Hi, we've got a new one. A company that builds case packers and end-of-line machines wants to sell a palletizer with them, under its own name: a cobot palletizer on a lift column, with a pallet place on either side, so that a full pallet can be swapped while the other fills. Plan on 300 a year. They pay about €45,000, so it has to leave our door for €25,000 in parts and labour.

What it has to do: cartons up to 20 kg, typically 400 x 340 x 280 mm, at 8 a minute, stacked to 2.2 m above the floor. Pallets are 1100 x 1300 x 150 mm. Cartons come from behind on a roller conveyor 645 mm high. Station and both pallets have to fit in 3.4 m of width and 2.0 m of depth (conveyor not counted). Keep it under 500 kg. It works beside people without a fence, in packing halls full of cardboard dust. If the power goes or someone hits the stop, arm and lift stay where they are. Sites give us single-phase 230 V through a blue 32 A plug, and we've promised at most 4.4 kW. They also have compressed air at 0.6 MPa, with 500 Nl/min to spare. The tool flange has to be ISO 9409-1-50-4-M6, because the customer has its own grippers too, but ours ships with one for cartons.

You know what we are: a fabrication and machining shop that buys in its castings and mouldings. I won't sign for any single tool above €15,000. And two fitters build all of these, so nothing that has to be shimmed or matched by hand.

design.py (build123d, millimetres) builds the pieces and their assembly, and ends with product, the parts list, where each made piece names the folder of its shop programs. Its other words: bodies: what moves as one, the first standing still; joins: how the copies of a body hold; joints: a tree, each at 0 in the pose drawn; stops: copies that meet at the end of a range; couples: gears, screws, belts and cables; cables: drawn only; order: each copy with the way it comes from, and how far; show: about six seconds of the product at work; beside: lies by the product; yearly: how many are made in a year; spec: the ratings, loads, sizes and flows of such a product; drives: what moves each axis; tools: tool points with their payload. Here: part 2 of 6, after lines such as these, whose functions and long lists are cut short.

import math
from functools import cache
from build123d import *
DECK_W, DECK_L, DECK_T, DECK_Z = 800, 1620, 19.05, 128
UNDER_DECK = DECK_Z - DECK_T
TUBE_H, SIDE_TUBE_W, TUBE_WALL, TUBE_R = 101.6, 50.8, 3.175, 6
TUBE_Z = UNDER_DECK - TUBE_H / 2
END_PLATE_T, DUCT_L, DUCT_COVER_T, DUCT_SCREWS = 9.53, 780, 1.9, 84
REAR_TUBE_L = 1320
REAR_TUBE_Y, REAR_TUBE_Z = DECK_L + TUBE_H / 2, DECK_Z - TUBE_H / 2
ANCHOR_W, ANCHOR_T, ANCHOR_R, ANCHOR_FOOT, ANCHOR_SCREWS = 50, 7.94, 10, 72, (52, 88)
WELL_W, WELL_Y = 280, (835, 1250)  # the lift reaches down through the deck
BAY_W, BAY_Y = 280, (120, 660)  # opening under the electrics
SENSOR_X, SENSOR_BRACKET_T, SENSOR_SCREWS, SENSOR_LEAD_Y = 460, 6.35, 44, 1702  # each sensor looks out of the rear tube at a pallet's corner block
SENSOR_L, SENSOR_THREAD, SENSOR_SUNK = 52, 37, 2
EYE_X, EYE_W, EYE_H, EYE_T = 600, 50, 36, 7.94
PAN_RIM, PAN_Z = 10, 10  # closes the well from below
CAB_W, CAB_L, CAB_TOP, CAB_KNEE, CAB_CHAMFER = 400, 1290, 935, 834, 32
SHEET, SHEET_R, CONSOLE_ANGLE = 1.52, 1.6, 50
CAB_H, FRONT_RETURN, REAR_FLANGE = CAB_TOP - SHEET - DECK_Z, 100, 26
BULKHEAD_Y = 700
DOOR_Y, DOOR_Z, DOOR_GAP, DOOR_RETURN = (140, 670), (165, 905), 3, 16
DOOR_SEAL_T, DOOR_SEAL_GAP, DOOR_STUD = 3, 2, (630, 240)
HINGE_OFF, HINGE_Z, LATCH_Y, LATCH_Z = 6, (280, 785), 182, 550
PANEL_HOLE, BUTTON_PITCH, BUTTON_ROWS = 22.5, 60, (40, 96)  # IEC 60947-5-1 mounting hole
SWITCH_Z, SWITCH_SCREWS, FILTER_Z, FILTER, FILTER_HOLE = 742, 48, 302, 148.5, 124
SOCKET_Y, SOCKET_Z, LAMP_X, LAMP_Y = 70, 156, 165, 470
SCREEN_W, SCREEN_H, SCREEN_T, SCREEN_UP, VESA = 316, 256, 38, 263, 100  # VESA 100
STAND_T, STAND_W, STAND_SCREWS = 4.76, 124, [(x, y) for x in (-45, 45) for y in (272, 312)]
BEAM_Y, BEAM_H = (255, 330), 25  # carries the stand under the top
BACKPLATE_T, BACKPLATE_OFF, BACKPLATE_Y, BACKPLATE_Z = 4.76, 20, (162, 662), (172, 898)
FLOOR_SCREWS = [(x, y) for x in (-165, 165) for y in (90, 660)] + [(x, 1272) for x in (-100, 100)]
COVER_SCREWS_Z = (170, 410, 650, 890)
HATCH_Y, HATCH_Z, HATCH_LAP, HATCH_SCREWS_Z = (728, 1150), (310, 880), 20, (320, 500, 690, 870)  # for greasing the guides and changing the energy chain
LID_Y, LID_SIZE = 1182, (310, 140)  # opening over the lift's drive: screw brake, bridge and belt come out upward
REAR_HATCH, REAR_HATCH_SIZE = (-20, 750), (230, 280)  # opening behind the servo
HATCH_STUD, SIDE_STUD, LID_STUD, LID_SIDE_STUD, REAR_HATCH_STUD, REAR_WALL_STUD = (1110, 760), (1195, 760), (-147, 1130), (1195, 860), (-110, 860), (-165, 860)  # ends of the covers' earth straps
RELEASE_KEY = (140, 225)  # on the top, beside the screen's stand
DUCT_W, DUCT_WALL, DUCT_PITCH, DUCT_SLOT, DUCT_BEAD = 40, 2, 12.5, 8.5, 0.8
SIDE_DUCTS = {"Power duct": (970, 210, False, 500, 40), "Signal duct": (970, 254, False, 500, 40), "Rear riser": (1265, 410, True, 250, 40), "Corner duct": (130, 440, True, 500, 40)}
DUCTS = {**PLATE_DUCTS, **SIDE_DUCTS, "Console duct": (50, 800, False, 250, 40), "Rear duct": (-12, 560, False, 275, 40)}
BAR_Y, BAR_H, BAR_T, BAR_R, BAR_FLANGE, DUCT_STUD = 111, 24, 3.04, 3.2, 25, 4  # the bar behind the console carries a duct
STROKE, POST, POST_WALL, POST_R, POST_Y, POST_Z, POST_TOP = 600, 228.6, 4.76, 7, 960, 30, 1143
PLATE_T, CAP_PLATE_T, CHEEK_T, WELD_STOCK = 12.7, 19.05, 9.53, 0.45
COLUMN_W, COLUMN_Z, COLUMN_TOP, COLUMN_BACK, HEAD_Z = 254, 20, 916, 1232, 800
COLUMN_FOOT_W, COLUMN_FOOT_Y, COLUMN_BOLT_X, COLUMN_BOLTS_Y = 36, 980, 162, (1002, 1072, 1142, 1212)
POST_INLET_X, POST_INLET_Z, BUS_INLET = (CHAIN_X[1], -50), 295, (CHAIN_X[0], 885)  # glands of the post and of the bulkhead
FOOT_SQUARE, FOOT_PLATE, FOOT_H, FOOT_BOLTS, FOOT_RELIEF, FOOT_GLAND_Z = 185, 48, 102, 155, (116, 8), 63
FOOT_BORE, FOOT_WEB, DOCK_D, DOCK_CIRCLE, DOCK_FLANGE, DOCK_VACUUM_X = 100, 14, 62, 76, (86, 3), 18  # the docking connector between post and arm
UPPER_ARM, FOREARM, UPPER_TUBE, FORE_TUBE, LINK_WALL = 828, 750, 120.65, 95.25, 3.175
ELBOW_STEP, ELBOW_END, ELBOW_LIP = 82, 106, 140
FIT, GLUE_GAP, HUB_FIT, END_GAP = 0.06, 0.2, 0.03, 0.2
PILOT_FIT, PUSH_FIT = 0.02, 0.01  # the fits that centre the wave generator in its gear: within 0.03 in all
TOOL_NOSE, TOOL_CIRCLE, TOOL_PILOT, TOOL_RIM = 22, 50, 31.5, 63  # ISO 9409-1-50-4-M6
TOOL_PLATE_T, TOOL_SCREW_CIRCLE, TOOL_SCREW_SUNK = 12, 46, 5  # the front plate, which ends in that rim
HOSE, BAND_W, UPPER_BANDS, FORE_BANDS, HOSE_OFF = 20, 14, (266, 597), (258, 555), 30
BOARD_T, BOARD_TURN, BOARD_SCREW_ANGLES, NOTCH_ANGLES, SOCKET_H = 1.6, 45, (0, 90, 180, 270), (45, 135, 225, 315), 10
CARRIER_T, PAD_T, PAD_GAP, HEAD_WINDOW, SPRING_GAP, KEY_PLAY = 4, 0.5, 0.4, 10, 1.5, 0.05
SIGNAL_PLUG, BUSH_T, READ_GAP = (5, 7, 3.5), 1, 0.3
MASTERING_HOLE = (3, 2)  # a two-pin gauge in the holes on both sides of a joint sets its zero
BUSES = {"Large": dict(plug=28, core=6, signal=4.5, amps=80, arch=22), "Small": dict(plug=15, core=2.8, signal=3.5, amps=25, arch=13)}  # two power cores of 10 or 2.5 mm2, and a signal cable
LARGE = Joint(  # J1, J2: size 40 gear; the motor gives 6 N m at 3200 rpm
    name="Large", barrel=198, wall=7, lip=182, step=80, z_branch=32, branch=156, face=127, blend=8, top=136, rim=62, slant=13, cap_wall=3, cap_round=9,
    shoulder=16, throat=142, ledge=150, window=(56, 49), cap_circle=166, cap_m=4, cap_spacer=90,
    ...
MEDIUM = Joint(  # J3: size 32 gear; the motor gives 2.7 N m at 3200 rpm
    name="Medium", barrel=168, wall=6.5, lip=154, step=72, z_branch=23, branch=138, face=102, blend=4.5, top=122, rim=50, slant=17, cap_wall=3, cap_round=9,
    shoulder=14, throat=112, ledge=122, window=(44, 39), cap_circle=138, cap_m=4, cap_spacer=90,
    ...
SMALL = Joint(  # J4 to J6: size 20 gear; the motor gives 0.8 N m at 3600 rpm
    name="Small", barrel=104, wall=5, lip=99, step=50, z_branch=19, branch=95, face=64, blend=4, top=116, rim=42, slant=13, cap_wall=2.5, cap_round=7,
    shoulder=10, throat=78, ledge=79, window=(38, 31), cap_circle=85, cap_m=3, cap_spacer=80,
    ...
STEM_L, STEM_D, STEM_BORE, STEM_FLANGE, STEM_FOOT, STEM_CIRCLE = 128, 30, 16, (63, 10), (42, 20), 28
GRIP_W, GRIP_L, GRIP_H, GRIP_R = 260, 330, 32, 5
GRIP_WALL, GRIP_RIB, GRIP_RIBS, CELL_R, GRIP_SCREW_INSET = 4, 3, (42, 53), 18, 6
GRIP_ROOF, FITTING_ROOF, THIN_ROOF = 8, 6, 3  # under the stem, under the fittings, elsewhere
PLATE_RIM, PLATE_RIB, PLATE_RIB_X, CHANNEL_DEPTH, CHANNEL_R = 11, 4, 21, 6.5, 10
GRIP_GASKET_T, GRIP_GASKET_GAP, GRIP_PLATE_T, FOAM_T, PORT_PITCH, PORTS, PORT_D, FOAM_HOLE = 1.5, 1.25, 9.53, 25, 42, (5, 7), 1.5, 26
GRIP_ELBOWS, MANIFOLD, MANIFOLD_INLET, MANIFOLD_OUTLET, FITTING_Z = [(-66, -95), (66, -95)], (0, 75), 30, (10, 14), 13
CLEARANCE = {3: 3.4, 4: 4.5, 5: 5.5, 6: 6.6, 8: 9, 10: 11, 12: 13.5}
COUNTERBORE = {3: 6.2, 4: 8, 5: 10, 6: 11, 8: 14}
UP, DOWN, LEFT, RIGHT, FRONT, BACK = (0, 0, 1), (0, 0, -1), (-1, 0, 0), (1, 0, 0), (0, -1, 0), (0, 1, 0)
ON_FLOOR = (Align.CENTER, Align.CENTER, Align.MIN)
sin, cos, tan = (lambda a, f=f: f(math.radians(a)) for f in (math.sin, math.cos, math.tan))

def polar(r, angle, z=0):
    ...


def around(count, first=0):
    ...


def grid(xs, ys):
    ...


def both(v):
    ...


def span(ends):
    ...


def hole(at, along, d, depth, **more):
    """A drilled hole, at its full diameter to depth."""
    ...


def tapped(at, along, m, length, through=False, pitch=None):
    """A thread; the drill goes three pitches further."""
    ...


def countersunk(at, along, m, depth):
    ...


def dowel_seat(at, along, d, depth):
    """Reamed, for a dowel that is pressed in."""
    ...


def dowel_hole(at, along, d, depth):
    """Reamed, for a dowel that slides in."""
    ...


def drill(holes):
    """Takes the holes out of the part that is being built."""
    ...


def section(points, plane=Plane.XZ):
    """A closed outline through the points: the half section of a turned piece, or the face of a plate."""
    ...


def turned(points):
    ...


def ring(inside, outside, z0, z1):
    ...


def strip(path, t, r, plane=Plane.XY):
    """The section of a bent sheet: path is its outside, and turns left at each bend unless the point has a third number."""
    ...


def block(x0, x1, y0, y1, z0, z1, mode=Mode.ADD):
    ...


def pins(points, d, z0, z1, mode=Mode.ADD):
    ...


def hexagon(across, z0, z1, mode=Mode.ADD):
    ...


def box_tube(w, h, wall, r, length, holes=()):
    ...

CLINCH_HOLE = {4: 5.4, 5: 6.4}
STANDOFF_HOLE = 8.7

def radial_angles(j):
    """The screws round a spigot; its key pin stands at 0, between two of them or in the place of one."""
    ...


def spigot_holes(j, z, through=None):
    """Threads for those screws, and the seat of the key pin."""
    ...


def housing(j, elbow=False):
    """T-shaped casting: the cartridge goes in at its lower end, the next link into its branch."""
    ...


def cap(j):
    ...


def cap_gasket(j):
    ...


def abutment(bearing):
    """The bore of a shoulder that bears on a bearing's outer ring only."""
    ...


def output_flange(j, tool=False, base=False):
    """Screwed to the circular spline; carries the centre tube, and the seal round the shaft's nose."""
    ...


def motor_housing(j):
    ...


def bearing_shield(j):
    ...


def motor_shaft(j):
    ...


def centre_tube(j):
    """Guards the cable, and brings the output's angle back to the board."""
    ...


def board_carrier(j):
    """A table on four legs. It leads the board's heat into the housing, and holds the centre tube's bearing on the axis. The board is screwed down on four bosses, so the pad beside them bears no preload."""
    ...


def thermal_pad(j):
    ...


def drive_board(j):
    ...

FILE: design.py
@cache
def make_wave_spring(j):
    """Drawn 0.2 into the shield that it presses on."""
    r, t, high = j.bearing[1] / 2 - 0.3, 0.4, SPRING_GAP + 0.2
    underside = [(0.45 * r * (k + flat), (high - t) * (k % 2)) for k in range(-3, 4) for flat in both(0.15)]
    with BuildPart() as part:
        extrude(section(underside + [(x, z + t) for x, z in underside[::-1]]), r + 1, both=True)
        add(ring(2 * abutment(j.bearing) - 1.5, 2 * r, -1, high + 1), mode=Mode.INTERSECT)
    return part.part


@cache
def make_motor_encoder(j):
    bore, track, z = (j.nose_seal[0] + HUB_FIT) / 2, j.tracks[1], j.z_encoder
    return turned([(bore, z, 0.3), (bore + 4, z), (bore + 4, z + 2.5), (track + 2.5, z + 2.5), (track + 2.5, z + 7), (track - 2.5, z + 7), (track - 2.5, z + 4), (bore, z + 4)])


@cache
def make_output_encoder(j):
    bore, track, z = j.tube_bearing[0] / 2, j.tracks[0], j.z_encoder
    return turned([(bore, z + 5, 0.25), (track + 2.5, z + 5), (track + 2.5, z + 7), (bore + 0.9, z + 7), (bore + 0.9, j.z_carrier), (bore, j.z_carrier)])


@cache
def make_read_head():
    with BuildPart() as part:
        block(-2.5, 2.5, -4, 4, READ_GAP - 1 - CARRIER_T - PAD_GAP, 0)
    return part.part


def edge_plug(length, width, height):
    """Keyed plug in a socket that lies at the board's edge and faces out, along x."""
    with BuildPart() as part:
        block(-length / 2, length / 6, *both(width / 2), 0, height)
        block(length / 6, length / 2, *both(width / 2 - 0.5), 0.5, height - 0.5)
    return part.part


@cache
def make_motor_plug(j):
    return edge_plug(*j.motor_plug)


@cache
def make_signal_plug():
    return edge_plug(*SIGNAL_PLUG)


@cache
def make_lead_sleeve(j):
    return ring(j.lead[2] + 0.2, j.lead[1] - FIT, -0.5, j.shield_t + 0.5)


@cache
def make_tube_bush(j):
    """Covers the edge of the centre tube."""
    outside, inside = j.tube_bearing[0] / 2 - 0.3, j.tube[0] / 2 - j.tube[1] - FIT / 2
    return turned([(inside - 0.6, -4), (inside, -4, 0.2), (inside, 0), (outside, 0), (outside, BUSH_T), (inside - 0.6, BUSH_T, 0.6)])


@cache
def make_bus_plug(bus):
    """Keyed plug in its socket: two power poles and five signal poles."""
    width = BUSES[bus]["plug"]
    with BuildPart() as part:
        Box(width / 2, width, 0.6 * SOCKET_H, align=ON_FLOOR)
        block(0.4 - width / 4, width / 4 - 0.4, 1 - width / 2, width / 2 - 1, 0.6 * SOCKET_H, SOCKET_H)
        block(-width / 4 - 1, -width / 4, -1.5, 1.5, 2, 0.6 * SOCKET_H)
    return part.part


# Links: a drawn tube, bonded between two turned ends. Each end is built with its spigot's shoulder at z = 0, and the tube toward +z.
# Four solid cross pins in each end set the link's length, twist and squareness while the glue cures, and would hold it without the glue. They go in wet with it, so their holes are shut.
LAP, CROSS_PIN_ANGLES = 35, around(4)


def socket_end_profile(j, tube, collar, length):
    """The tube sits inside this end."""
    bore, floor = (tube + GLUE_GAP) / 2, length - LAP
    inside = min(j.spigot / 2 - 1.6 * j.radial[0], bore - LINK_WALL)
    return [(inside, -j.spigot_l, 0.5), (j.spigot / 2, -j.spigot_l, 0.8), (j.spigot / 2, 0), (collar / 2, 0, 0.5), (collar / 2, 0.7 * length), (bore + 2.5, length), (bore, length, 0.5), (bore, floor), (inside, floor, 0.5)]


def wrist_end_profile():
    """This end sits inside the forearm tube, flush with it."""
    j, plug = SMALL, (FORE_TUBE - 2 * LINK_WALL - GLUE_GAP) / 2
    inside = j.spigot / 2 - 11
    return [(inside, -j.spigot_l, 0.5), (j.spigot / 2, -j.spigot_l, 0.8), (j.spigot / 2, 0), (FORE_TUBE / 2, 0, 0.3), (FORE_TUBE / 2, WRIST_BAND), (plug, WRIST_BAND), (plug, WRIST_BAND + LAP, 1), (plug - 4, WRIST_BAND + LAP, 0.5), (plug - 4, WRIST_BAND + 2), (inside, WRIST_BAND + 2, 0.5)]


SHOULDER_END, UPPER_END, UPPER_COLLAR, FORE_END, WRIST_BAND = 40, 42, 146, 5, 6
SHOULDER_END_PROFILE = socket_end_profile(LARGE, UPPER_TUBE, LARGE.branch, SHOULDER_END)
UPPER_END_PROFILE = socket_end_profile(MEDIUM, UPPER_TUBE, UPPER_COLLAR, UPPER_END)
FORE_END_PROFILE = [(FORE_TUBE / 2 - LINK_WALL, -LAP - 1, 0.5), (MEDIUM.spigot / 2 - 5, -LAP - 1, 0.8), (MEDIUM.spigot / 2 - 5, -MEDIUM.spigot_l - 4), (MEDIUM.spigot / 2, -MEDIUM.spigot_l - 4, 0.8), (MEDIUM.spigot / 2, 0), (ELBOW_LIP / 2 - 4, 0, 0.3),
                    (ELBOW_LIP / 2 - 4, FORE_END, 2), ((FORE_TUBE + GLUE_GAP) / 2, FORE_END, 0.5), ((FORE_TUBE + GLUE_GAP) / 2, FORE_END - LAP), (FORE_TUBE / 2 - LINK_WALL, FORE_END - LAP)]
UPPER_TUBE_SPAN = (LARGE.face + SHOULDER_END - LAP + END_GAP, UPPER_ARM - MEDIUM.face - UPPER_END + LAP - END_GAP)
FORE_TUBE_SPAN = (ELBOW_END + FORE_END - LAP + END_GAP, FOREARM - SMALL.face - WRIST_BAND - END_GAP)


# The cross pins of an end: its joint, the radius that they are driven in from, their z, diameter and length
CROSS_PINS = {"Shoulder tube end": (LARGE, LARGE.branch / 2, 18, 8, 22), "Upper tube end": (MEDIUM, UPPER_COLLAR / 2, 20, 8, 16),
              "Forearm tube end": (MEDIUM, MEDIUM.spigot / 2, -12, 6, 14), "Wrist tube end": (SMALL, FORE_TUBE / 2, WRIST_BAND + LAP / 2, 6, 10)}


def cross_pin_holes(end):
    j, r, z, d, length = CROSS_PINS[end]
    return [hole(polar(r, a - j.clock, z), polar(-1, a - j.clock), d, length + 1) for a in CROSS_PIN_ANGLES]


def link_tube_holes(tube, *ends):
    """Each end is its name, the z of its shoulder along the link, and the way that it points."""
    return [hole(polar(tube / 2, a, shoulder + way * CROSS_PINS[end][2]), polar(-1, a), CROSS_PINS[end][3], LINK_WALL + 1) for end, shoulder, way in ends for a in CROSS_PIN_ANGLES]


def link_end(profile, holes):
    with BuildPart() as part:
        revolve(section(profile), Axis.Z)
        drill(holes)
    return part.part


def link_tube(d, ends, holes):
    with BuildPart() as part:
        with BuildSketch(Plane.XY.offset(ends[0])):
            Circle(d / 2)
            Circle(d / 2 - LINK_WALL, mode=Mode.SUBTRACT)
        extrude(amount=span(ends)[1])
        drill(holes)
    return part.part


SHOULDER_END_HOLES, UPPER_END_HOLES, FORE_END_HOLES, WRIST_END_HOLES = (spigot_holes(j, -j.spigot_l / 2, wall) + cross_pin_holes(end) for (end, (j, *_)), wall in zip(CROSS_PINS.items(), (13, 10, 10.5, 11)))
UPPER_TUBE_HOLES = link_tube_holes(UPPER_TUBE, ("Shoulder tube end", LARGE.face, 1), ("Upper tube end", UPPER_ARM - MEDIUM.face, -1))
FORE_TUBE_HOLES = link_tube_holes(FORE_TUBE, ("Forearm tube end", ELBOW_END, 1), ("Wrist tube end", FOREARM - SMALL.face, -1))


def make_shoulder_tube_end():
    return link_end(SHOULDER_END_PROFILE, SHOULDER_END_HOLES)


def make_upper_tube_end():
    return link_end(UPPER_END_PROFILE, UPPER_END_HOLES)


def make_forearm_tube_end():
    return link_end(FORE_END_PROFILE, FORE_END_HOLES)


def make_wrist_tube_end():
    return link_end(wrist_end_profile(), WRIST_END_HOLES)


def make_upper_arm_tube():
    return link_tube(UPPER_TUBE, UPPER_TUBE_SPAN, UPPER_TUBE_HOLES)


def make_forearm_tube():
    return link_tube(FORE_TUBE, FORE_TUBE_SPAN, FORE_TUBE_HOLES)


def make_elbow_housing():
    return housing(MEDIUM, True)


def make_tool_flange():
    return output_flange(SMALL, True)


TOOL_SCREW_POINTS = [polar(TOOL_SCREW_CIRCLE / 2, a)[:2] for a in around(8, 22.5)]
TOOL_PLATE_HOLES = ([tapped(polar(TOOL_CIRCLE / 2, a), UP, 6, TOOL_PLATE_T, True) for a in around(4, 45)] + [hole(polar(TOOL_CIRCLE / 2, 0), UP, 5.8, TOOL_PLATE_T + 0.5, ream=6)]
                    + [hole((*p, 0), UP, COUNTERBORE[4], TOOL_SCREW_SUNK, angle=180) for p in TOOL_SCREW_POINTS]
                    + [hole((*p, TOOL_SCREW_SUNK), UP, CLEARANCE[4], TOOL_PLATE_T - TOOL_SCREW_SUNK + 0.5) for p in TOOL_SCREW_POINTS]
                    + [dowel_hole(polar(TOOL_SCREW_CIRCLE / 2, 180, TOOL_PLATE_T), DOWN, 4, 6)])


def make_tool_plate():
    """Lies over the gear screws' holes, and has the tool's face at z = 0; its spigot centres it in the tool flange."""
    bore, pilot, spigot, rim, t = SMALL.tube_bearing[0] / 2 + 1.5, TOOL_PILOT / 2, (TOOL_PILOT - PILOT_FIT) / 2, TOOL_RIM / 2, TOOL_PLATE_T
    with BuildPart() as part:
        revolve(section([(bore, 7), (pilot, 7), (pilot, 0, 0.5), (rim, 0, 0.5), (rim, t, 0.5), (spigot, t), (spigot, t + 5, 0.8), (bore, t + 5)]), Axis.Z)
        drill(TOOL_PLATE_HOLES)
    return part.part


def make_base_flange():
    return output_flange(LARGE, base=True)


def make_large_housing():
    return housing(LARGE)


def make_large_cap():
    return cap(LARGE)


def make_large_cap_gasket():
    return cap_gasket(LARGE)


def make_large_output_flange():
    return output_flange(LARGE)


def make_large_motor_housing():
    return motor_housing(LARGE)


def make_large_bearing_shield():
    return bearing_shield(LARGE)


def make_large_motor_shaft():
    return motor_shaft(LARGE)


def make_large_centre_tube():
    return centre_tube(LARGE)


def make_large_board_carrier():
    return board_carrier(LARGE)


def make_large_thermal_pad():
    return thermal_pad(LARGE)


def make_large_drive_board():
    return drive_board(LARGE)


def make_medium_housing():
    return housing(MEDIUM)


def make_medium_cap():
    return cap(MEDIUM)


def make_medium_cap_gasket():
    return cap_gasket(MEDIUM)


def make_medium_output_flange():
    return output_flange(MEDIUM)


def make_medium_motor_housing():
    return motor_housing(MEDIUM)


def make_medium_bearing_shield():
    return bearing_shield(MEDIUM)


def make_medium_motor_shaft():
    return motor_shaft(MEDIUM)


def make_medium_centre_tube():
    return centre_tube(MEDIUM)


def make_medium_board_carrier():
    return board_carrier(MEDIUM)


def make_medium_thermal_pad():
    return thermal_pad(MEDIUM)


def make_medium_drive_board():
    return drive_board(MEDIUM)


def make_small_housing():
    return housing(SMALL)


def make_small_cap():
    return cap(SMALL)


def make_small_cap_gasket():
    return cap_gasket(SMALL)


def make_small_output_flange():
    return output_flange(SMALL)


def make_small_motor_housing():
    return motor_housing(SMALL)


def make_small_bearing_shield():
    return bearing_shield(SMALL)


def make_small_motor_shaft():
    return motor_shaft(SMALL)


def make_small_centre_tube():
    return centre_tube(SMALL)


def make_small_board_carrier():
    return board_carrier(SMALL)


def make_small_thermal_pad():
    return thermal_pad(SMALL)


def make_small_drive_board():
    return drive_board(SMALL)


FOOT_BOLT_POINTS, FOOT_DOWELS = grid(both(FOOT_BOLTS / 2), both(FOOT_BOLTS / 2)), [(x, 0) for x in both(78)]
FOOT_FLOOR, FOOT_CHAMFER = FOOT_H - LARGE.spigot_l, 3.5  # the base flange is drawn down on the socket's floor; the chamfer clears its shoulder
BASE_SCREWS, BASE_DOWEL = [polar(LARGE.out_circle / 2, a + LARGE.clock)[:2] for a in radial_angles(LARGE)], polar(LARGE.out_circle / 2, LARGE.clock)[:2]
DOCK_BORE, DOCK_DEPTH, DOCK_POINTS = DOCK_D + 0.4, 24, [polar(DOCK_CIRCLE / 2, a)[:2] for a in around(4, 45)]
FOOT_HOLES = ([hole((x, y, 0), UP, 7.8, 16, ream=8.03) for x, y in FOOT_DOWELS] + [dowel_seat((*BASE_DOWEL, FOOT_FLOOR), DOWN, 8, 16)]
              + [hole((*p, 0), UP, COUNTERBORE[8], FOOT_PLATE, angle=180) for p in BASE_SCREWS] + [hole((*p, FOOT_PLATE), UP, CLEARANCE[8], FOOT_FLOOR - FOOT_PLATE + 0.5) for p in BASE_SCREWS]
              + [tapped((*p, FOOT_RELIEF[1]), UP, 4, FOOT_WEB - FOOT_RELIEF[1], True) for p in DOCK_POINTS])
FOOT_JIG_HOLES = ([hole((x, y, FOOT_PLATE), DOWN, CLEARANCE[12], FOOT_PLATE + 0.5) for x, y in FOOT_BOLT_POINTS] + [hole((LARGE.lip / 2, 0, FOOT_H - 6), LEFT, *MASTERING_HOLE)]
                  + [{**tapped((LARGE.lip / 2, 0, FOOT_GLAND_Z), LEFT, 20, 12, pitch=1.5), "depth": (LARGE.lip - FOOT_BORE) / 2 + 2}])


def make_arm_foot():
    socket, dock = (LARGE.spigot + FIT) / 2, DOCK_BORE / 2
    with BuildPart() as part:
        with BuildSketch():
            RectangleRounded(FOOT_SQUARE, FOOT_SQUARE, 4)
        extrude(amount=FOOT_PLATE)
        revolve(section([(0, FOOT_PLATE), (LARGE.lip / 2, FOOT_PLATE), (LARGE.lip / 2, FOOT_H, 0.5), (0, FOOT_H)]), Axis.Z)
        revolve(section([(0, 0), (dock, 0), (dock, FOOT_WEB), (FOOT_BORE / 2, FOOT_WEB), (FOOT_BORE / 2, FOOT_FLOOR), (socket, FOOT_FLOOR), (socket, FOOT_H - FOOT_CHAMFER), (socket + FOOT_CHAMFER, FOOT_H), (0, FOOT_H)]), Axis.Z, mode=Mode.SUBTRACT)
        Box(FOOT_RELIEF[0], FOOT_SQUARE, FOOT_RELIEF[1], align=ON_FLOOR, mode=Mode.SUBTRACT)
        drill(FOOT_HOLES + FOOT_JIG_HOLES)
    return part.part


def dock_half(profile):
    """One half of the docking connector, with the holes of its flange and its vacuum port."""
    with BuildPart() as part:
        revolve(section(profile), Axis.Z)
        pins(DOCK_POINTS, CLEARANCE[4], 0, FOOT_H, Mode.SUBTRACT)
        pins([(DOCK_VACUUM_X, 0)], 14.2, -DOCK_DEPTH, FOOT_H, Mode.SUBTRACT)
    return part.part


def make_dock_socket():
    r, (flange, t), rim = DOCK_D / 2, DOCK_FLANGE, FOOT_RELIEF[1] - 0.5
    return dock_half([(0, -DOCK_DEPTH), (r, -DOCK_DEPTH, 1), (r, 0), (flange / 2, 0), (flange / 2, t), (r, t), (r, rim), (r - 2.8, rim, 1), (r - 2.8, 0), (0, 0)])


def make_dock_plug():
    r, (flange, t) = DOCK_D / 2, DOCK_FLANGE
    return dock_half([(0, 0.5), (r - 3, 0.5, 1), (r - 3, FOOT_RELIEF[1]), (r, FOOT_RELIEF[1], 0.5), (r, FOOT_WEB), (flange / 2, FOOT_WEB), (flange / 2, FOOT_WEB + t), (0, FOOT_WEB + t)])


@cache
def make_gland(thread, bore, length):
    with BuildPart() as part:
        revolve(section([(0, -8), (thread / 2, -8, 0.8), (thread / 2, 0), (thread / 2 + 2, 0), (thread / 2 + 2, length, 2), (0, length)]), Axis.Z)
        hexagon(thread + 4.4, 0, 4)
        pins([(0, 0)], bore, -8, length, Mode.SUBTRACT)
    return part.part


@cache
def make_ring_nut(thread, across, height):
    with BuildPart() as part:
        hexagon(across, 0, height)
        pins([(0, 0)], thread, 0, height, Mode.SUBTRACT)
    return part.part


BAND_T, WORM_ANGLE, WORM_L, WORM_HEX = 0.8, -28, 22, 8


@cache
def make_band(tube):
    """Worm-drive band round a link, with the saddle for the hose holder along x."""
    r = tube / 2
    with BuildPart() as part:
        Cylinder(r + BAND_T, BAND_W)
        block(r - 2, r + 6, -11, 11, -BAND_W / 2, BAND_W / 2)
        worm = Rot(0, 0, WORM_ANGLE) * Pos(r + 5, 0, 0)
        with Locations(worm):
            Cylinder(5.5, WORM_L, rotation=(90, 0, 0))
            Box(9, 16, BAND_W + 2)
        with BuildSketch(Plane(worm * Rot(90, 0, 0)).offset(WORM_L / 2)):
            RegularPolygon(WORM_HEX / 2, 6, major_radius=False)
            Rectangle(1.2, 2 * WORM_HEX, mode=Mode.SUBTRACT)
        extrude(amount=5)
        Cylinder(r, 2 * BAND_W, mode=Mode.SUBTRACT)
    return part.part


@cache
def make_hose_holder():
    with BuildPart() as part:
        Cylinder(HOSE / 2 + 5, 18)
        block(6 - HOSE_OFF, 0, -10, 10, -9, 9)
        block(0, HOSE / 2 + 13, -4, 4, -7, 7)
        Cylinder(HOSE / 2 + 0.5, 18, mode=Mode.SUBTRACT)
    return part.part


# ================================================================== the gripper, each piece from its underside up
STEM_PROFILE = [(STEM_BORE / 2, 0), (STEM_FOOT[0] / 2, 0, 0.5), (STEM_FOOT[0] / 2, STEM_FOOT[1]), (STEM_D / 2, STEM_FOOT[1] + 8), (STEM_D / 2, STEM_L - STEM_FLANGE[1]), (STEM_FLANGE[0] / 2, STEM_L - STEM_FLANGE[1], 0.5),
                (STEM_FLANGE[0] / 2, STEM_L, 0.5), ((TOOL_PILOT - FIT) / 2, STEM_L), ((TOOL_PILOT - FIT) / 2, STEM_L + 5, 0.8), (STEM_BORE / 2, STEM_L + 5)]
STEM_HOLES = ([hole(polar(TOOL_CIRCLE / 2, a, STEM_L), DOWN, CLEARANCE[6], STEM_FLANGE[1] + 0.5) for a in around(4, 45)] + [hole(polar(TOOL_CIRCLE / 2, 0, STEM_L), DOWN, 5.8, STEM_FLANGE[1] + 1, ream=6.03)]
              + [tapped(polar(STEM_CIRCLE / 2, a), UP, 6, 14) for a in around(4)])


def make_gripper_stem():
    with BuildPart() as part:
        revolve(section(STEM_PROFILE), Axis.Z)
        drill(STEM_HOLES)
    return part.part


def bays(half, ribs, thickness):
    """Middle and width of the three rooms that two ribs leave between -half and half."""
    return [span(ends) for ends in ((-half, -ribs - thickness / 2), both(ribs - thickness / 2), (ribs + thickness / 2, half))]


def roof_over(x, y, w, h):
    covers = lambda p: abs(p[0] - x) < w / 2 and abs(p[1] - y) < h / 2
    return GRIP_ROOF if covers((0, 0)) else FITTING_ROOF if any(map(covers, (*GRIP_ELBOWS, MANIFOLD))) else THIN_ROOF


# The channels of the plate cross under the ribs of the body, so that all nine cells are one chamber. Each is x, y, width, length, corner and depth
CELLS = [(x, y, w, h, CELL_R, GRIP_H - roof_over(x, y, w, h)) for (x, w), (y, h) in grid(*[bays(size / 2 - GRIP_WALL, ribs, GRIP_RIB) for size, ribs in zip((GRIP_W, GRIP_L), GRIP_RIBS)])]
CHANNELS = [(x, 0, w, GRIP_L - 2 * PLATE_RIM, CHANNEL_R, CHANNEL_DEPTH) for x, w in bays(GRIP_W / 2 - PLATE_RIM, PLATE_RIB_X, PLATE_RIB)]
GRIP_X, GRIP_Y = GRIP_W / 2 - GRIP_SCREW_INSET, GRIP_L / 2 - GRIP_SCREW_INSET
GRIP_SCREWS = grid(both(GRIP_X), both(GRIP_RIBS[1]) + both(GRIP_Y)) + grid(both(GRIP_RIBS[0]), both(GRIP_Y))
GRIP_PORTS = grid(*[[PORT_PITCH * (k - (n - 1) / 2) for k in range(n)] for n in PORTS])
GRIP_RIM_HOLES = [tapped((x, y, 0), UP, 4, 11) for x, y in GRIP_SCREWS]
GRIP_ROOF_HOLES = [hole(polar(STEM_CIRCLE / 2, a, GRIP_H), DOWN, CLEARANCE[6], GRIP_ROOF + 0.5) for a in around(4)] + [tapped((*p, GRIP_H), DOWN, 10, FITTING_ROOF, True, 1) for p in (*GRIP_ELBOWS, MANIFOLD)]
GRIP_PLATE_HOLES = [countersunk((x, y, 0), UP, 4, GRIP_PLATE_T + 0.5) for x, y in GRIP_SCREWS] + [hole((x, y, 0), UP, PORT_D, GRIP_PLATE_T - CHANNEL_DEPTH + 0.5) for x, y in GRIP_PORTS]


def pockets(rooms, z, way):
    for x, y, w, h, r, depth in rooms:
        with BuildSketch(Plane.XY.offset(z)) as outline:
            with Locations((x, y)):
                RectangleRounded(w, h, r)
        extrude(outline.sketch, depth, dir=way, mode=Mode.SUBTRACT)


def make_gripper_body():
    with BuildPart() as part:
        with BuildSketch():
            RectangleRounded(GRIP_W, GRIP_L, GRIP_R)
        extrude(amount=GRIP_H)
        pockets(CELLS, 0, UP)
        drill(GRIP_RIM_HOLES + GRIP_ROOF_HOLES)
    return part.part


def make_gripper_gasket():
    """A frame with two bars, on which the ribs of the plate bear."""
    windows = [(0, y, GRIP_W - 2 * PLATE_RIM, h, CHANNEL_R) for y, h in bays(GRIP_L / 2 - PLATE_RIM, GRIP_RIBS[1], 8)]
    return plate(GRIP_W, GRIP_L, GRIP_GASKET_T, GRIP_R, windows + [(*p, CLEARANCE[4]) for p in GRIP_SCREWS])


def make_gripper_plate(holes=GRIP_PLATE_HOLES, channels=CHANNELS):
    with BuildPart() as part:
        with BuildSketch():
            RectangleRounded(GRIP_W, GRIP_L, GRIP_R)
        extrude(amount=GRIP_PLATE_T)
        pockets(channels, GRIP_PLATE_T, DOWN)
        drill(holes)  # metering ports
    return part.part


def make_foam_pad():
    with BuildPart() as part:
        with BuildSketch():
            RectangleRounded(GRIP_W, GRIP_L, 2 * GRIP_R)
            with Locations(*GRIP_PORTS):
                Circle(FOAM_HOLE / 2, mode=Mode.SUBTRACT)
        extrude(amount=FOAM_T)
    return part.part


@cache
def make_push_in_elbow():
    with BuildPart() as part:
        pins([(0, 0)], 10, -FITTING_ROOF, FITTING_Z + 5)
        hexagon(14, 0, 5)
        with Locations(Plane((0, -6, FITTING_Z), z_dir=BACK)):
            Cylinder(7, 30, align=ON_FLOOR)
        pins([(0, 0)], 6, -FITTING_ROOF, FITTING_Z, Mode.SUBTRACT)
        with Locations(Plane((0, -3, FITTING_Z), z_dir=BACK)):
            Cylinder(3.1, 27, align=ON_FLOOR, mode=Mode.SUBTRACT)
    return part.part


def make_manifold():
    x, y = MANIFOLD_OUTLET
    with BuildPart() as part:
        block(-18, 18, -y, y, 0, 2 * FITTING_Z - 2)
        pins([(0, 0)], 10, -FITTING_ROOF, 0)
        with Locations(Plane((-18, 0, FITTING_Z), z_dir=LEFT)):
            Cylinder(10.5, MANIFOLD_INLET - 18, align=ON_FLOOR)
        drill([hole((-MANIFOLD_INLET, 0, FITTING_Z), RIGHT, 14, MANIFOLD_INLET + 15, angle=180), hole((0, 0, -FITTING_ROOF), UP, 7, FITTING_ROOF + FITTING_Z, angle=180),
               *[hole((side, -y, FITTING_Z), BACK, 6, y, angle=180) for side in both(x)]])
    return part.part

# ================================================================== the base
def plate(w, h, t, r=0, cuts=(), holes=()):
    """A flat plate about its middle. cuts: round holes (x, y, d) and windows (x, y, w, h, r) that the laser makes; holes: those that are drilled."""
    with BuildPart() as part:
        with BuildSketch():
            RectangleRounded(w, h, r) if r else Rectangle(w, h)
        extrude(amount=t)
        cut_out(cuts, Plane.XY, t)
        drill(holes)
    return part.part


def cut_out(cuts, plane, t):
    if cuts:
        with BuildSketch(plane.offset(-1)) as openings:
            for x, y, *size in cuts:
                with Locations((x, y)):
                    Circle(size[0] / 2) if len(size) == 1 else SlotOverall(*size) if len(size) == 2 else RectangleRounded(*size)
        extrude(openings.sketch, t + 2, mode=Mode.SUBTRACT)


COLUMN_BOLTS = grid(both(COLUMN_BOLT_X), COLUMN_BOLTS_Y)
DECK_HOLES = [tapped((x, y - DECK_L / 2, DECK_T), DOWN, m, DECK_T, True) for m, points in ((8, FLOOR_SCREWS), (10, COLUMN_BOLTS)) for x, y in points]


def make_deck(holes=DECK_HOLES):
    return plate(DECK_W, DECK_L, DECK_T, 0, [(0, span(ys)[0] - DECK_L / 2, w, span(ys)[1], r) for w, ys, r in ((WELL_W, WELL_Y, 6), (BAY_W, BAY_Y, 30))], holes)


def make_side_tube():
    return box_tube(SIDE_TUBE_W, TUBE_H, TUBE_WALL, TUBE_R, DECK_L - END_PLATE_T)


def make_centre_tube():
    return box_tube(TUBE_H, TUBE_H, TUBE_WALL, TUBE_R, DUCT_L)


SENSOR_EXITS, SENSOR_LEAD_Z, GROMMET_HOLE = (-115, -100), 95, 10  # both leads run under the deck to the back of the well, where nothing moves
in_front_wall = lambda x, z=REAR_TUBE_Z: (-TUBE_H / 2, z - REAR_TUBE_Z, REAR_TUBE_L / 2 + x)
REAR_TUBE_HOLES = ([hole(in_front_wall(x), RIGHT, 22, TUBE_WALL + 1) for x in both(SENSOR_X)] + [hole(in_front_wall(x, SENSOR_LEAD_Z), RIGHT, GROMMET_HOLE, TUBE_WALL + 1) for x in SENSOR_EXITS]
                   + [tapped(in_front_wall(x + dx), RIGHT, 5, TUBE_WALL, True) for x, dx in grid(both(SENSOR_X), both(SENSOR_SCREWS / 2))])  # for the sensors and their leads


def make_rear_tube():
    return box_tube(TUBE_H, TUBE_H, TUBE_WALL, TUBE_R, REAR_TUBE_L, REAR_TUBE_HOLES)


@cache
def make_grommet(wall):
    r = GROMMET_HOLE / 2
    return turned([(2.3, -wall - 1.5), (r + 0.5, -wall - 1.5, 0.4), (r + 0.5, -wall), (r, -wall), (r, 0), (r + 2, 0), (r + 2, 1.5, 0.6), (2.3, 1.5)])


SIDE_END_HOLES, REAR_END_HOLES = ([tapped((0, z - middle, END_PLATE_T), DOWN, 10, END_PLATE_T, True) for z in ANCHOR_SCREWS] for middle in (TUBE_Z, REAR_TUBE_Z))
DUCT_POINTS = grid(both(DUCT_SCREWS / 2), both(DUCT_SCREWS / 2))
DUCT_END_HOLES = [tapped((x, y, END_PLATE_T), DOWN, 4, END_PLATE_T, True) for x, y in DUCT_POINTS]


def make_side_tube_end(holes=SIDE_END_HOLES):
    return plate(SIDE_TUBE_W, TUBE_H, END_PLATE_T, 2, (), holes)


def make_rear_tube_end(holes=REAR_END_HOLES):
    return plate(TUBE_H, TUBE_H, END_PLATE_T, TUBE_R, (), holes)


def make_centre_tube_end(holes=DUCT_END_HOLES):
    return plate(TUBE_H, TUBE_H, END_PLATE_T, 3, [(0, 0, 64, 64, 8)], holes)


def make_centre_cover():
    return plate(TUBE_H, TUBE_H, DUCT_COVER_T, 3, [(x, y, CLEARANCE[4]) for x, y in DUCT_POINTS])


def make_anchor_bracket():
    """Its back is the plane y = 0; the slot lets the deck be levelled."""
    with BuildPart() as part:
        extrude(strip([(-ANCHOR_FOOT, 0), (0, 0), (0, DECK_Z)], ANCHOR_T, ANCHOR_R, Plane.YZ), ANCHOR_W / 2, both=True)
        fillet([e for e in part.edges().filter_by(Axis.Y) if e.center().Z > DECK_Z - 1] + [e for e in part.edges().filter_by(Axis.Z) if e.center().Y < 1 - ANCHOR_FOOT], 6)
        cut_out([(span(ANCHOR_SCREWS)[0], 0, span(ANCHOR_SCREWS)[1] + 22, CLEARANCE[10])], Plane((0, 0, 0), x_dir=UP, z_dir=FRONT), ANCHOR_T)
        cut_out([(0, 22 - ANCHOR_FOOT, CLEARANCE[12])], Plane.XY, ANCHOR_T)  # M12 floor anchor
    return part.part


SENSOR_BRACKET_HOLES = [countersunk((x, 0, SENSOR_BRACKET_T), DOWN, 5, SENSOR_BRACKET_T + 0.5) for x in both(SENSOR_SCREWS / 2)] + [tapped((0, 0, SENSOR_BRACKET_T), DOWN, 12, SENSOR_BRACKET_T, True, 1)]

def make_sensor_bracket(holes=SENSOR_BRACKET_HOLES):
    """A pallet that is pushed home meets this plate; the sensor lies behind its face."""
    return plate(SENSOR_SCREWS + 22, 36, SENSOR_BRACKET_T, 4, (), holes)


def make_lashing_eye():
    """A lug that stands on its edge."""
    r = EYE_W / 2
    with BuildPart() as part:
        with BuildSketch():
            with BuildLine():
                Polyline((r, EYE_H - r), (r, 0), (-r, 0), (-r, EYE_H - r))
                ThreePointArc((-r, EYE_H - r), (0, EYE_H), (r, EYE_H - r))
            make_face()
            with Locations((0, EYE_H / 2 - 1)):
                Circle(8, mode=Mode.SUBTRACT)
        extrude(amount=EYE_T, dir=UP)
    return part.part


def tray(w, h, depth, cuts=(), end_cuts=()):
    """A sheet whose face is z = 0, with its four edges folded toward -z."""
    relief = SHEET + SHEET_R + 1
    with BuildPart() as part:
        for plane, across, along in ((Plane.XZ, w, h), (Plane.YZ, h, w)):
            extrude(strip([(across / 2, -depth), (across / 2, 0), (-across / 2, 0), (-across / 2, -depth)], SHEET, SHEET_R, plane), along / 2 - relief, both=True)
        cut_out(cuts, Plane.XY.offset(-SHEET), SHEET)
        cut_out(end_cuts, Plane.XZ.offset(h / 2 - SHEET), SHEET)
    return part.part


PAN_W = WELL_W + 2 * PAN_RIM


def make_well_pan():
    return tray(PAN_W, span(WELL_Y)[1] + 2 * PAN_RIM, UNDER_DECK - PAN_Z, (), [(x, PAN_Z - SENSOR_LEAD_Z, GROMMET_HOLE) for x in SENSOR_EXITS])


@cache
def make_pallet_sensor():
    return turned([(0, -SENSOR_L), (5, -SENSOR_L, 1), (5, -SENSOR_THREAD), (6, -SENSOR_THREAD), (6, 0, 0.6), (0, 0)])


# ================================================================== the cabinet; its front, top, sides, floor and top beam have z = 0 on the deck
KNEE = CAB_KNEE - DECK_Z
CONSOLE = Plane((0, SHEET, KNEE), x_dir=RIGHT, z_dir=(0, -sin(CONSOLE_ANGLE), cos(CONSOLE_ANGLE)))  # the console's underside, from its lower edge
SCREEN = CONSOLE.offset(SHEET)
BUTTONS = {"Blue button": [(-2, 1), (2, 1), (1, 0)], "Red button": [(-2, 0), (0, 0)], "Green button": [(-1, 0)], "Stop button": [(2, 0)]}
BUTTON_POINTS = {name: [(k * BUTTON_PITCH, BUTTON_ROWS[row]) for k, row in spots] for name, spots in BUTTONS.items()}
FILTER_SCREWS, SWITCH_POINTS = grid(both(68), both(68)), grid(both(SWITCH_SCREWS / 2), both(SWITCH_SCREWS / 2))
SOCKET_HOLE, SCREEN_LEAD, POST_GAP = 16.5, (75, 215), 4
BACKPLATE_POINTS = grid((BACKPLATE_Y[0] + 15, BACKPLATE_Y[1] - 15), (BACKPLATE_Z[0] + 15, BACKPLATE_Z[1] - 15))
COVER_POINTS = grid(both(CAB_W / 2 - 16), [z - DECK_Z for z in COVER_SCREWS_Z])
(HATCH_MIDDLE, HATCH_SIZE), HATCH_POINTS = zip(span(HATCH_Y), span(HATCH_Z)), grid((HATCH_Y[0] - HATCH_LAP / 2, HATCH_Y[1] + HATCH_LAP / 2), HATCH_SCREWS_Z)


def lap_points(middle, size, rows=2):
    """The screws of a cover over this opening, down both of its sides."""
    return grid([middle[0] + x for x in both((size[0] + HATCH_LAP) / 2)], [middle[1] + (size[1] - HATCH_LAP) * (k / (rows - 1) - 0.5) for k in range(rows)])


LID_POINTS, REAR_HATCH_POINTS = lap_points((0, LID_Y), LID_SIZE), lap_points(REAR_HATCH, REAR_HATCH_SIZE, 3)


def duct_screws(name):
    """Along a duct, from its middle."""
    return (0, *both(DUCTS[name][3] / 2 - 30))


def duct_points(*names):
    """Where the screws or studs of these ducts stand on their wall."""
    return [(u, v + s) if upright else (u + s, v) for name in names for u, v, upright, *_ in [DUCTS[name]] for s in duct_screws(name)]


def cover_plate(middle, size, points, cuts):
    """Laps over an opening; its holes are given as on the wall."""
    return plate(*[side + 2 * HATCH_LAP for side in size], SHEET, 6, [(u - middle[0], v - middle[1], *d) for u, v, *d in [(*p, CLEARANCE[5]) for p in points] + cuts])


def under_console(y):
    return KNEE + (y - SHEET) * tan(CONSOLE_ANGLE)


def filter_cuts(x, z):
    return [(x, z, FILTER_HOLE, FILTER_HOLE, 3), *[(x + u, z + v, CLEARANCE[4]) for u, v in FILTER_SCREWS]]


def make_cabinet_front():
    half, flat = CAB_W / 2, CAB_W / 2 - CAB_CHAMFER
    setback, bevel = (SHEET_R + SHEET) * tan(22.5), CAB_CHAMFER / cos(45)
    y_bevel, y_top = SHEET + SHEET_R * (1 - cos(45)) + (bevel - 2 * setback) * sin(45), SHEET + (CAB_H - KNEE) / tan(CONSOLE_ANGLE)
    z_bevel, y_side = under_console(y_bevel) - 0.5, CAB_CHAMFER + setback
    with BuildPart() as part:
        extrude(strip([(-half, FRONT_RETURN), (-half, CAB_CHAMFER), (-flat, 0), (flat, 0), (half, CAB_CHAMFER), (half, FRONT_RETURN)], SHEET, SHEET_R), CAB_H)
        block(-flat, flat, -1, 5, KNEE, CAB_H, Mode.SUBTRACT)
        for s in (1, -1):  # the top edges rise with the console
            corner = Plane((s * flat, 0, 0), x_dir=(s * cos(45), sin(45), 0), z_dir=(sin(45), -s * cos(45), 0))
            extrude(section([(-3, KNEE), (setback, KNEE), (bevel - setback, z_bevel), (bevel - setback, CAB_H), (-3, CAB_H)], corner), 4, both=True, mode=Mode.SUBTRACT)
            side = Plane.YZ.offset(s * half)
            extrude(section([(CAB_CHAMFER - 4, z_bevel), (y_side, z_bevel), (y_top - 1, under_console(y_top - 1)), (y_top + 1, CAB_H), (CAB_CHAMFER - 4, CAB_H)], side), 4, both=True, mode=Mode.SUBTRACT)
            cut_out([(SOCKET_Y, SOCKET_Z - DECK_Z, SOCKET_HOLE)], side.offset(-SHEET), 2 * SHEET)
        z = SWITCH_Z - DECK_Z
        cut_out([(0, z, PANEL_HOLE), *[(x, z + y, CLEARANCE[4]) for x, y in SWITCH_POINTS], *filter_cuts(0, FILTER_Z - DECK_Z)], Plane.XZ.offset(-SHEET), SHEET)
    return part.part


def make_cabinet_top():
    edge, top = SCREEN.origin, CAB_H + SHEET
    flat = CAB_W / 2 - CAB_CHAMFER - SHEET * tan(22.5)
    with BuildPart() as part:
        extrude(strip([(CAB_L, top), (edge.Y + (top - edge.Z) / tan(CONSOLE_ANGLE), top), (edge.Y, edge.Z)], SHEET, SHEET_R, Plane.YZ), CAB_W / 2, both=True)
        for s in (1, -1):
            extrude(section([(s * flat, 0), (s * CAB_W / 2, 0), (s * CAB_W / 2, (CAB_W / 2 - flat) / cos(CONSOLE_ANGLE))], CONSOLE), 4, both=True, mode=Mode.SUBTRACT)
        cut_out([(*p, PANEL_HOLE) for points in BUTTON_POINTS.values() for p in points], CONSOLE, SHEET)
        opening = POST + 2 * POST_GAP
        cut_out([(0, POST_Y, opening, opening, POST_R), (0, LID_Y, *LID_SIZE, 10), *[(x, LAMP_Y, PANEL_HOLE) for x in both(LAMP_X)], (*RELEASE_KEY, PANEL_HOLE),
                 *[(*p, CLINCH_HOLE[5]) for p in STAND_SCREWS + LID_POINTS], (*SCREEN_LEAD, SOCKET_HOLE)], Plane.XY.offset(CAB_H), SHEET)
    return part.part


def cabinet_side(s, cuts):
    path = [(s * CAB_W / 2, FRONT_RETURN), (s * CAB_W / 2, CAB_L), (s * (CAB_W / 2 - REAR_FLANGE), CAB_L)]
    hatch = [(HATCH_MIDDLE[0], HATCH_MIDDLE[1] - DECK_Z, *HATCH_SIZE, 10), *[(y, z - DECK_Z, CLINCH_HOLE[5]) for y, z in HATCH_POINTS], (SIDE_STUD[0], SIDE_STUD[1] - DECK_Z, 6)]
    with BuildPart() as part:
        extrude(strip(path[::s], SHEET, SHEET_R), CAB_H)
        cut_out(cuts + hatch, Plane.YZ.offset(s * (CAB_W - SHEET) / 2 - SHEET / 2), SHEET)
        cut_out([(x, z, CLINCH_HOLE[5]) for x, z in COVER_POINTS if x * s > 0], Plane.XZ.offset(-CAB_L), SHEET)
    return part.part


def make_cabinet_right_side():
    return cabinet_side(1, [(span(DOOR_Y)[0], span(DOOR_Z)[0] - DECK_Z, span(DOOR_Y)[1], span(DOOR_Z)[1], 1)])


def make_cabinet_left_side():
    return cabinet_side(-1, [(y, z - DECK_Z, d) for points, d in ((BACKPLATE_POINTS, STANDOFF_HOLE), (duct_points(*SIDE_DUCTS), DUCT_STUD), ([LID_SIDE_STUD], 6)) for y, z in points])


def make_side_hatch():
    return cover_plate(HATCH_MIDDLE, HATCH_SIZE, HATCH_POINTS, [(*HATCH_STUD, 6)])


def make_drive_lid():
    return cover_plate((0, LID_Y), LID_SIZE, LID_POINTS, [(*LID_STUD, 6)])


WELD_GAP, FLOOR_OPENING = 0.2, (BULKHEAD_Y + 22, WELL_Y[1] + 2)
INSIDE = CAB_W / 2 - SHEET - WELD_GAP


def make_cabinet_floor():
    near, far, flat = SHEET + WELD_GAP, CAB_L - SHEET - WELD_GAP, CAB_W / 2 - CAB_CHAMFER - 0.8
    half = [(flat, near), (INSIDE, near + INSIDE - flat), (INSIDE, far, 2)]
    with BuildPart() as part:
        extrude(section(half + [(-x, *rest) for x, *rest in half[::-1]], Plane.XY), SHEET, dir=UP)
        cut_out([(0, span(FLOOR_OPENING)[0], COLUMN_W + 2 * (2 * CHEEK_T + COLUMN_FOOT_W) + 8, span(FLOOR_OPENING)[1], 6), *[(*p, CLEARANCE[8]) for p in FLOOR_SCREWS]], Plane.XY, SHEET)
    return part.part


BULKHEAD_H = CAB_H - SHEET
WAY = (80, 280, 20)  # windows for cables and cooling air
LEFT_WAY, RIGHT_WAY = (-150, 320, *WAY), (140, 600, *WAY)
EARTH_STUD, GLAND_HOLE = (60, 180), 20.5  # x and height
BULKHEAD_WAYS = [LEFT_WAY, RIGHT_WAY, (*EARTH_STUD, 6), (*BUS_INLET, GLAND_HOLE)]


def make_bulkhead():
    return plate(2 * INSIDE, BULKHEAD_H, SHEET, 0, [(x, z - DECK_Z - SHEET - BULKHEAD_H / 2, *size) for x, z, *size in BULKHEAD_WAYS])


@cache
def make_window_grommet():
    with BuildPart() as part:
        for more, z0, z1, mode in ((3, 0, 1.5, Mode.ADD), (0, -SHEET, 0, Mode.ADD), (0.5, -SHEET - 1.5, -SHEET, Mode.ADD), (-2.5, -SHEET - 1.5, 1.5, Mode.SUBTRACT)):
            with BuildSketch(Plane.XY.offset(z0)):
                RectangleRounded(WAY[0] + 2 * more, WAY[1] + 2 * more, WAY[2] + more)
            extrude(amount=z1 - z0, mode=mode)
    return part.part


def make_top_beam():
    with BuildPart() as part:
        extrude(strip([(BEAM_Y[0], CAB_H), (BEAM_Y[0], CAB_H - BEAM_H), (BEAM_Y[1], CAB_H - BEAM_H), (BEAM_Y[1], CAB_H)], SHEET, SHEET_R, Plane.YZ), INSIDE, both=True)
    return part.part


BAR_HOLES = [tapped((-x, 0, BAR_T), DOWN, 4, BAR_T, True) for x, _ in duct_points("Console duct")]


def make_duct_bar(holes=BAR_HOLES):
    """Its flanges are welded to the sides."""
    half, end = CAB_W / 2 - SHEET, BAR_T - BAR_FLANGE
    with BuildPart() as part:
        extrude(strip([(half, end), (half, BAR_T), (-half, BAR_T), (-half, end)], BAR_T, BAR_R, Plane.XZ), BAR_H / 2, both=True)
        drill(holes)
    return part.part


def duct_half(points):
    return section(points + [(-y, z) for y, z in points[::-1]], Plane.YZ)


def make_duct(name):
    """Lies along x, with its base on z = 0. The fingers are broken out where a branch or a thick lead comes in."""
    length, depth = DUCTS[name][3:]
    half, inside, tip = DUCT_W / 2, DUCT_W / 2 - DUCT_WALL, depth - DUCT_WALL
    with BuildPart() as part:
        extrude(duct_half([(half, 0), (half, tip), (inside - 0.2, tip), (inside - DUCT_BEAD, tip - 1), (inside - DUCT_BEAD, tip - 2), (inside, tip - 2), (inside, DUCT_WALL)]), length / 2, both=True)
        with BuildSketch(Plane.XY.offset(2 * DUCT_WALL)):
            with GridLocations(DUCT_PITCH, 0, round(length / DUCT_PITCH) - 1, 1):
                Rectangle(DUCT_SLOT, 2 * DUCT_W)
            for side, first, last in BROKEN_OUT.get(name, ()):
                with Locations((DUCT_PITCH * (first + last) / 2, side * half)):
                    Rectangle(DUCT_PITCH * (last - first), half)
        extrude(amount=depth, mode=Mode.SUBTRACT)
        pins([(x, 0) for x in duct_screws(name)], CLEARANCE[4], 0, DUCT_WALL, Mode.SUBTRACT)
    return part.part


# Fingers that are broken out: on which side, and from which slot to which, counted from the middle
BROKEN_OUT = {"Console duct": [(1, -8, -7), (1, -6, -5), (1, -2, -1)], "Lower duct": [(-1, -11, -10)], "Plate riser": [(1, -2, 0)], "Rear duct": [(1, 7, 8), (1, 9, 10)],
              "Upper duct": [(-1, -6, -5), (-1, 11, 12), (-1, 17, 20), (1, -16, -15), (1, -14, -13), (1, -12, -10), (1, -8, -7), (1, 3, 4)]}


def make_duct_cover(name):
    """Its lips snap under the beads of the fingers."""
    length, depth = DUCTS[name][3:]
    half, lip, tip = DUCT_W / 2, DUCT_W / 2 - DUCT_WALL - DUCT_BEAD, depth - DUCT_WALL
    with BuildPart() as part:
        extrude(duct_half([(half, depth), (half, tip), (lip, tip), (lip, tip - 2), (lip + DUCT_BEAD, tip - 2), (lip - 0.3, tip - 4), (lip - 1, tip - 4), (lip - 1, tip)]), length / 2, both=True)
    return part.part


CLIP_OFF = 14  # from the wall to the middle of the loom


@cache
def make_cable_clip():
    """The loom runs along x."""
    with BuildPart() as part:
        add(plate(24, 24, CLIP_OFF - 10, 2))
        with BuildSketch(Plane.YZ):
            with Locations((0, CLIP_OFF)):
                RectangleRounded(23, 23, 3.5)
                RectangleRounded(20, 20, 2, mode=Mode.SUBTRACT)
        extrude(amount=4, both=True)
    return part.part


MAINS_INLET, CONVEYOR_SOCKET, REGULATOR, COVER_STUD = (-70, 202), (-125, 265), (-40, 420), (20, 202)
INLET_FLANGE, INLET_SCREWS, INLET_HOLE, INLET_BACK = (75, 6), 60, 56, (50, 28)  # IEC 60309-2 panel inlet, 32 A, 2P+E
INLET_POINTS = [(MAINS_INLET[0] + x, MAINS_INLET[1] + z) for x, z in grid(both(INLET_SCREWS / 2), both(INLET_SCREWS / 2))]
EJECTOR, EJECTOR_SIZE, EJECTOR_LEAD, VACUUM_INLET = (146, 645), (56, 170, 80), (90, 505), (155, 905)  # outside, so that it exhausts into the room
EAR = 12


def ear_points(w, h):
    return grid(both(w / 2 - 10) if w > 60 else (0,), both(h / 2 + EAR / 2))


EJECTOR_POINTS = [(EJECTOR[0] + x, EJECTOR[1] + z) for x, z in ear_points(*EJECTOR_SIZE[:2])]


def make_rear_wall():
    """Stays on in service, and carries all that is wired or piped. Its middle is at half the cabinet's height."""
    mid = DECK_Z + CAB_H / 2
    holes = [(*MAINS_INLET, INLET_HOLE), (*VACUUM_INLET, GLAND_HOLE), (*CONVEYOR_SOCKET, SOCKET_HOLE), (*EJECTOR_LEAD, SOCKET_HOLE), (*COVER_STUD, 6), (*REAR_WALL_STUD, 6), (*REAR_HATCH, *REAR_HATCH_SIZE, 10),
             *[(REGULATOR[0] + x, REGULATOR[1], CLEARANCE[5]) for x in both(25)], *[(*p, CLINCH_HOLE[4]) for p in EJECTOR_POINTS], *[(*p, CLINCH_HOLE[5]) for p in INLET_POINTS + REAR_HATCH_POINTS],
             *[(*p, DUCT_STUD) for p in duct_points("Rear duct")]]
    return plate(CAB_W, CAB_H - 4, SHEET, 3, [(x, z - CAB_H / 2, CLEARANCE[5]) for x, z in COVER_POINTS] + [(x, z - mid, *size) for x, z, *size in holes])


def make_rear_cover():
    """Only the air outlet and an earth strap come off with it."""
    return cover_plate(REAR_HATCH, REAR_HATCH_SIZE, REAR_HATCH_POINTS, [*filter_cuts(*REAR_HATCH), (*REAR_HATCH_STUD, 6)])


DOOR_W, DOOR_H = span(DOOR_Y)[1] - 2 * DOOR_GAP, span(DOOR_Z)[1] - 2 * DOOR_GAP
LATCH_AT = (LATCH_Y - span(DOOR_Y)[0], LATCH_Z - span(DOOR_Z)[0])
DOOR_STUD_AT = (DOOR_STUD[0] - span(DOOR_Y)[0], DOOR_STUD[1] - span(DOOR_Z)[0])


def make_door():
    return tray(DOOR_W, DOOR_H, DOOR_RETURN - DOOR_SEAL_GAP, [(*LATCH_AT, PANEL_HOLE), (*DOOR_STUD_AT, 6)])


def make_door_seal():
    with BuildPart() as part:
        block(-DOOR_RETURN, DOOR_SEAL_T - DOOR_RETURN, 1, 13, *both(DOOR_H / 2 - 20))
    return part.part


def make_door_stop():
    """A Z inside the door's front edge: the door closes on it, and the latch hooks behind it."""
    with BuildPart() as part:
        extrude(strip([(-SHEET, -22), (-SHEET, -SHEET), (-DOOR_RETURN, -SHEET, -1), (-DOOR_RETURN, 14)], SHEET, SHEET_R), DOOR_H / 2 - 20, both=True)
    return part.part


@cache
def make_hinge_pin():
    with BuildPart() as part:
        revolve(section([(0, -30), (5, -30, 2), (5, 0), (2.95, 0), (2.95, 20, 0.5), (0, 20)]), Axis.Z)
        block(-HINGE_OFF, -1, DOOR_GAP / 2, 9, -28, -2)
    return part.part


@cache
def make_hinge_knuckle():
    with BuildPart() as part:
        revolve(section([(3, 0), (5, 0), (5, 30, 2), (0, 30), (0, 21), (3, 21)]), Axis.Z)
        block(-HINGE_OFF, -2.8, -20, -DOOR_GAP / 2, 2, 28)
    return part.part


LATCH_DEPTH = DOOR_RETURN + SHEET


def make_latch_body():
    return turned([(6.05, -LATCH_DEPTH + 0.1), (11, -LATCH_DEPTH + 0.1), (11, 0), (14, 0), (14, 4, 1.5), (8.05, 4), (8.05, -4), (6.05, -4)])


CAM_T, CAM_SQUARE = 4, 8
LATCH_THREAD = [tapped((0, 0, 0.5 - LATCH_DEPTH - CAM_T), UP, 5, 11)]


def make_latch_insert():
    with BuildPart() as part:
        revolve(section([(0, -LATCH_DEPTH), (6, -LATCH_DEPTH), (6, -4), (8, -4), (8, 4), (0, 4)]), Axis.Z)
        pins([(0, 0)], 14, -2.5, 4, Mode.SUBTRACT)
        block(-4, 4, -4, 4, -2.5, 4)  # for the 8 mm square key
        block(*both(CAM_SQUARE / 2), *both(CAM_SQUARE / 2), 0.5 - LATCH_DEPTH - CAM_T, -LATCH_DEPTH)
        drill(LATCH_THREAD)
    return part.part


def make_latch_cam():
    with BuildPart() as part:
        block(-9, 9, -9, 9, -CAM_T, 0)
        ramps = [(-9, -CAM_T), (9, -CAM_T), (9, -2), (2, 0), (-2, 0), (-9, -2)]  # they draw the door onto its seal
        extrude(section(ramps, Plane.YZ.offset(-9)), LATCH_Y - DOOR_Y[0] - 13, dir=LEFT)
        block(*both((CAM_SQUARE + FIT) / 2), *both((CAM_SQUARE + FIT) / 2), -CAM_T, 0, Mode.SUBTRACT)
    return part.part


def make_post_wiper():
    return plate(POST + 44, POST + 44, 3, 6, [(0, 0, POST - 0.4, POST - 0.4, POST_R - 0.2)])


SCREEN_BEZEL = 8
SCREEN_BACK = SCREEN.offset(SCREEN_BEZEL - SCREEN_T)
VESA_POINTS = grid(both(VESA / 2), both(VESA / 2))
SCREEN_THREADS = [tapped((x, y, SCREEN_BEZEL - SCREEN_T), UP, 4, 9) for x, y in VESA_POINTS]


def make_screen_stand():
    top, foot = SCREEN_BACK.from_local_coords((0, SCREEN_UP + VESA / 2 + 12)), CAB_H + SHEET
    heel = top.Y - (top.Z - foot) / tan(CONSOLE_ANGLE)
    with BuildPart() as part:
        extrude(strip([(top.Y, top.Z), (heel, foot), (STAND_SCREWS[-1][1] + 15, foot)], STAND_T, 6, Plane.YZ), STAND_W / 2, both=True)
        cut_out([(x, SCREEN_UP + y, 5) for x, y in VESA_POINTS], SCREEN_BACK.offset(-STAND_T), STAND_T)
        cut_out([(*p, CLEARANCE[5]) for p in STAND_SCREWS], Plane.XY.offset(foot), STAND_T)
    return part.part


GLASS, DISPLAY = (292, 233), (247, 183)


def make_touchscreen():
    with BuildPart() as part:
        add(plate(SCREEN_W, SCREEN_H, SCREEN_BEZEL, 8))
        with BuildSketch():
            RectangleRounded(SCREEN_W - 40, SCREEN_H - 96, 6)
        extrude(amount=SCREEN_BEZEL - SCREEN_T)
        with BuildSketch(Plane.XY.offset(SCREEN_BEZEL)):
            RectangleRounded(*GLASS, 6)
        extrude(amount=-2, mode=Mode.SUBTRACT)
        drill(SCREEN_THREADS)
    return part.part


def make_screen_mask():
    return plate(*GLASS, 2, 6, [(0, -2, *DISPLAY, 0.5)])


def make_screen_display():
    return plate(*DISPLAY, 2, 0.5)


LEGEND_T = 2
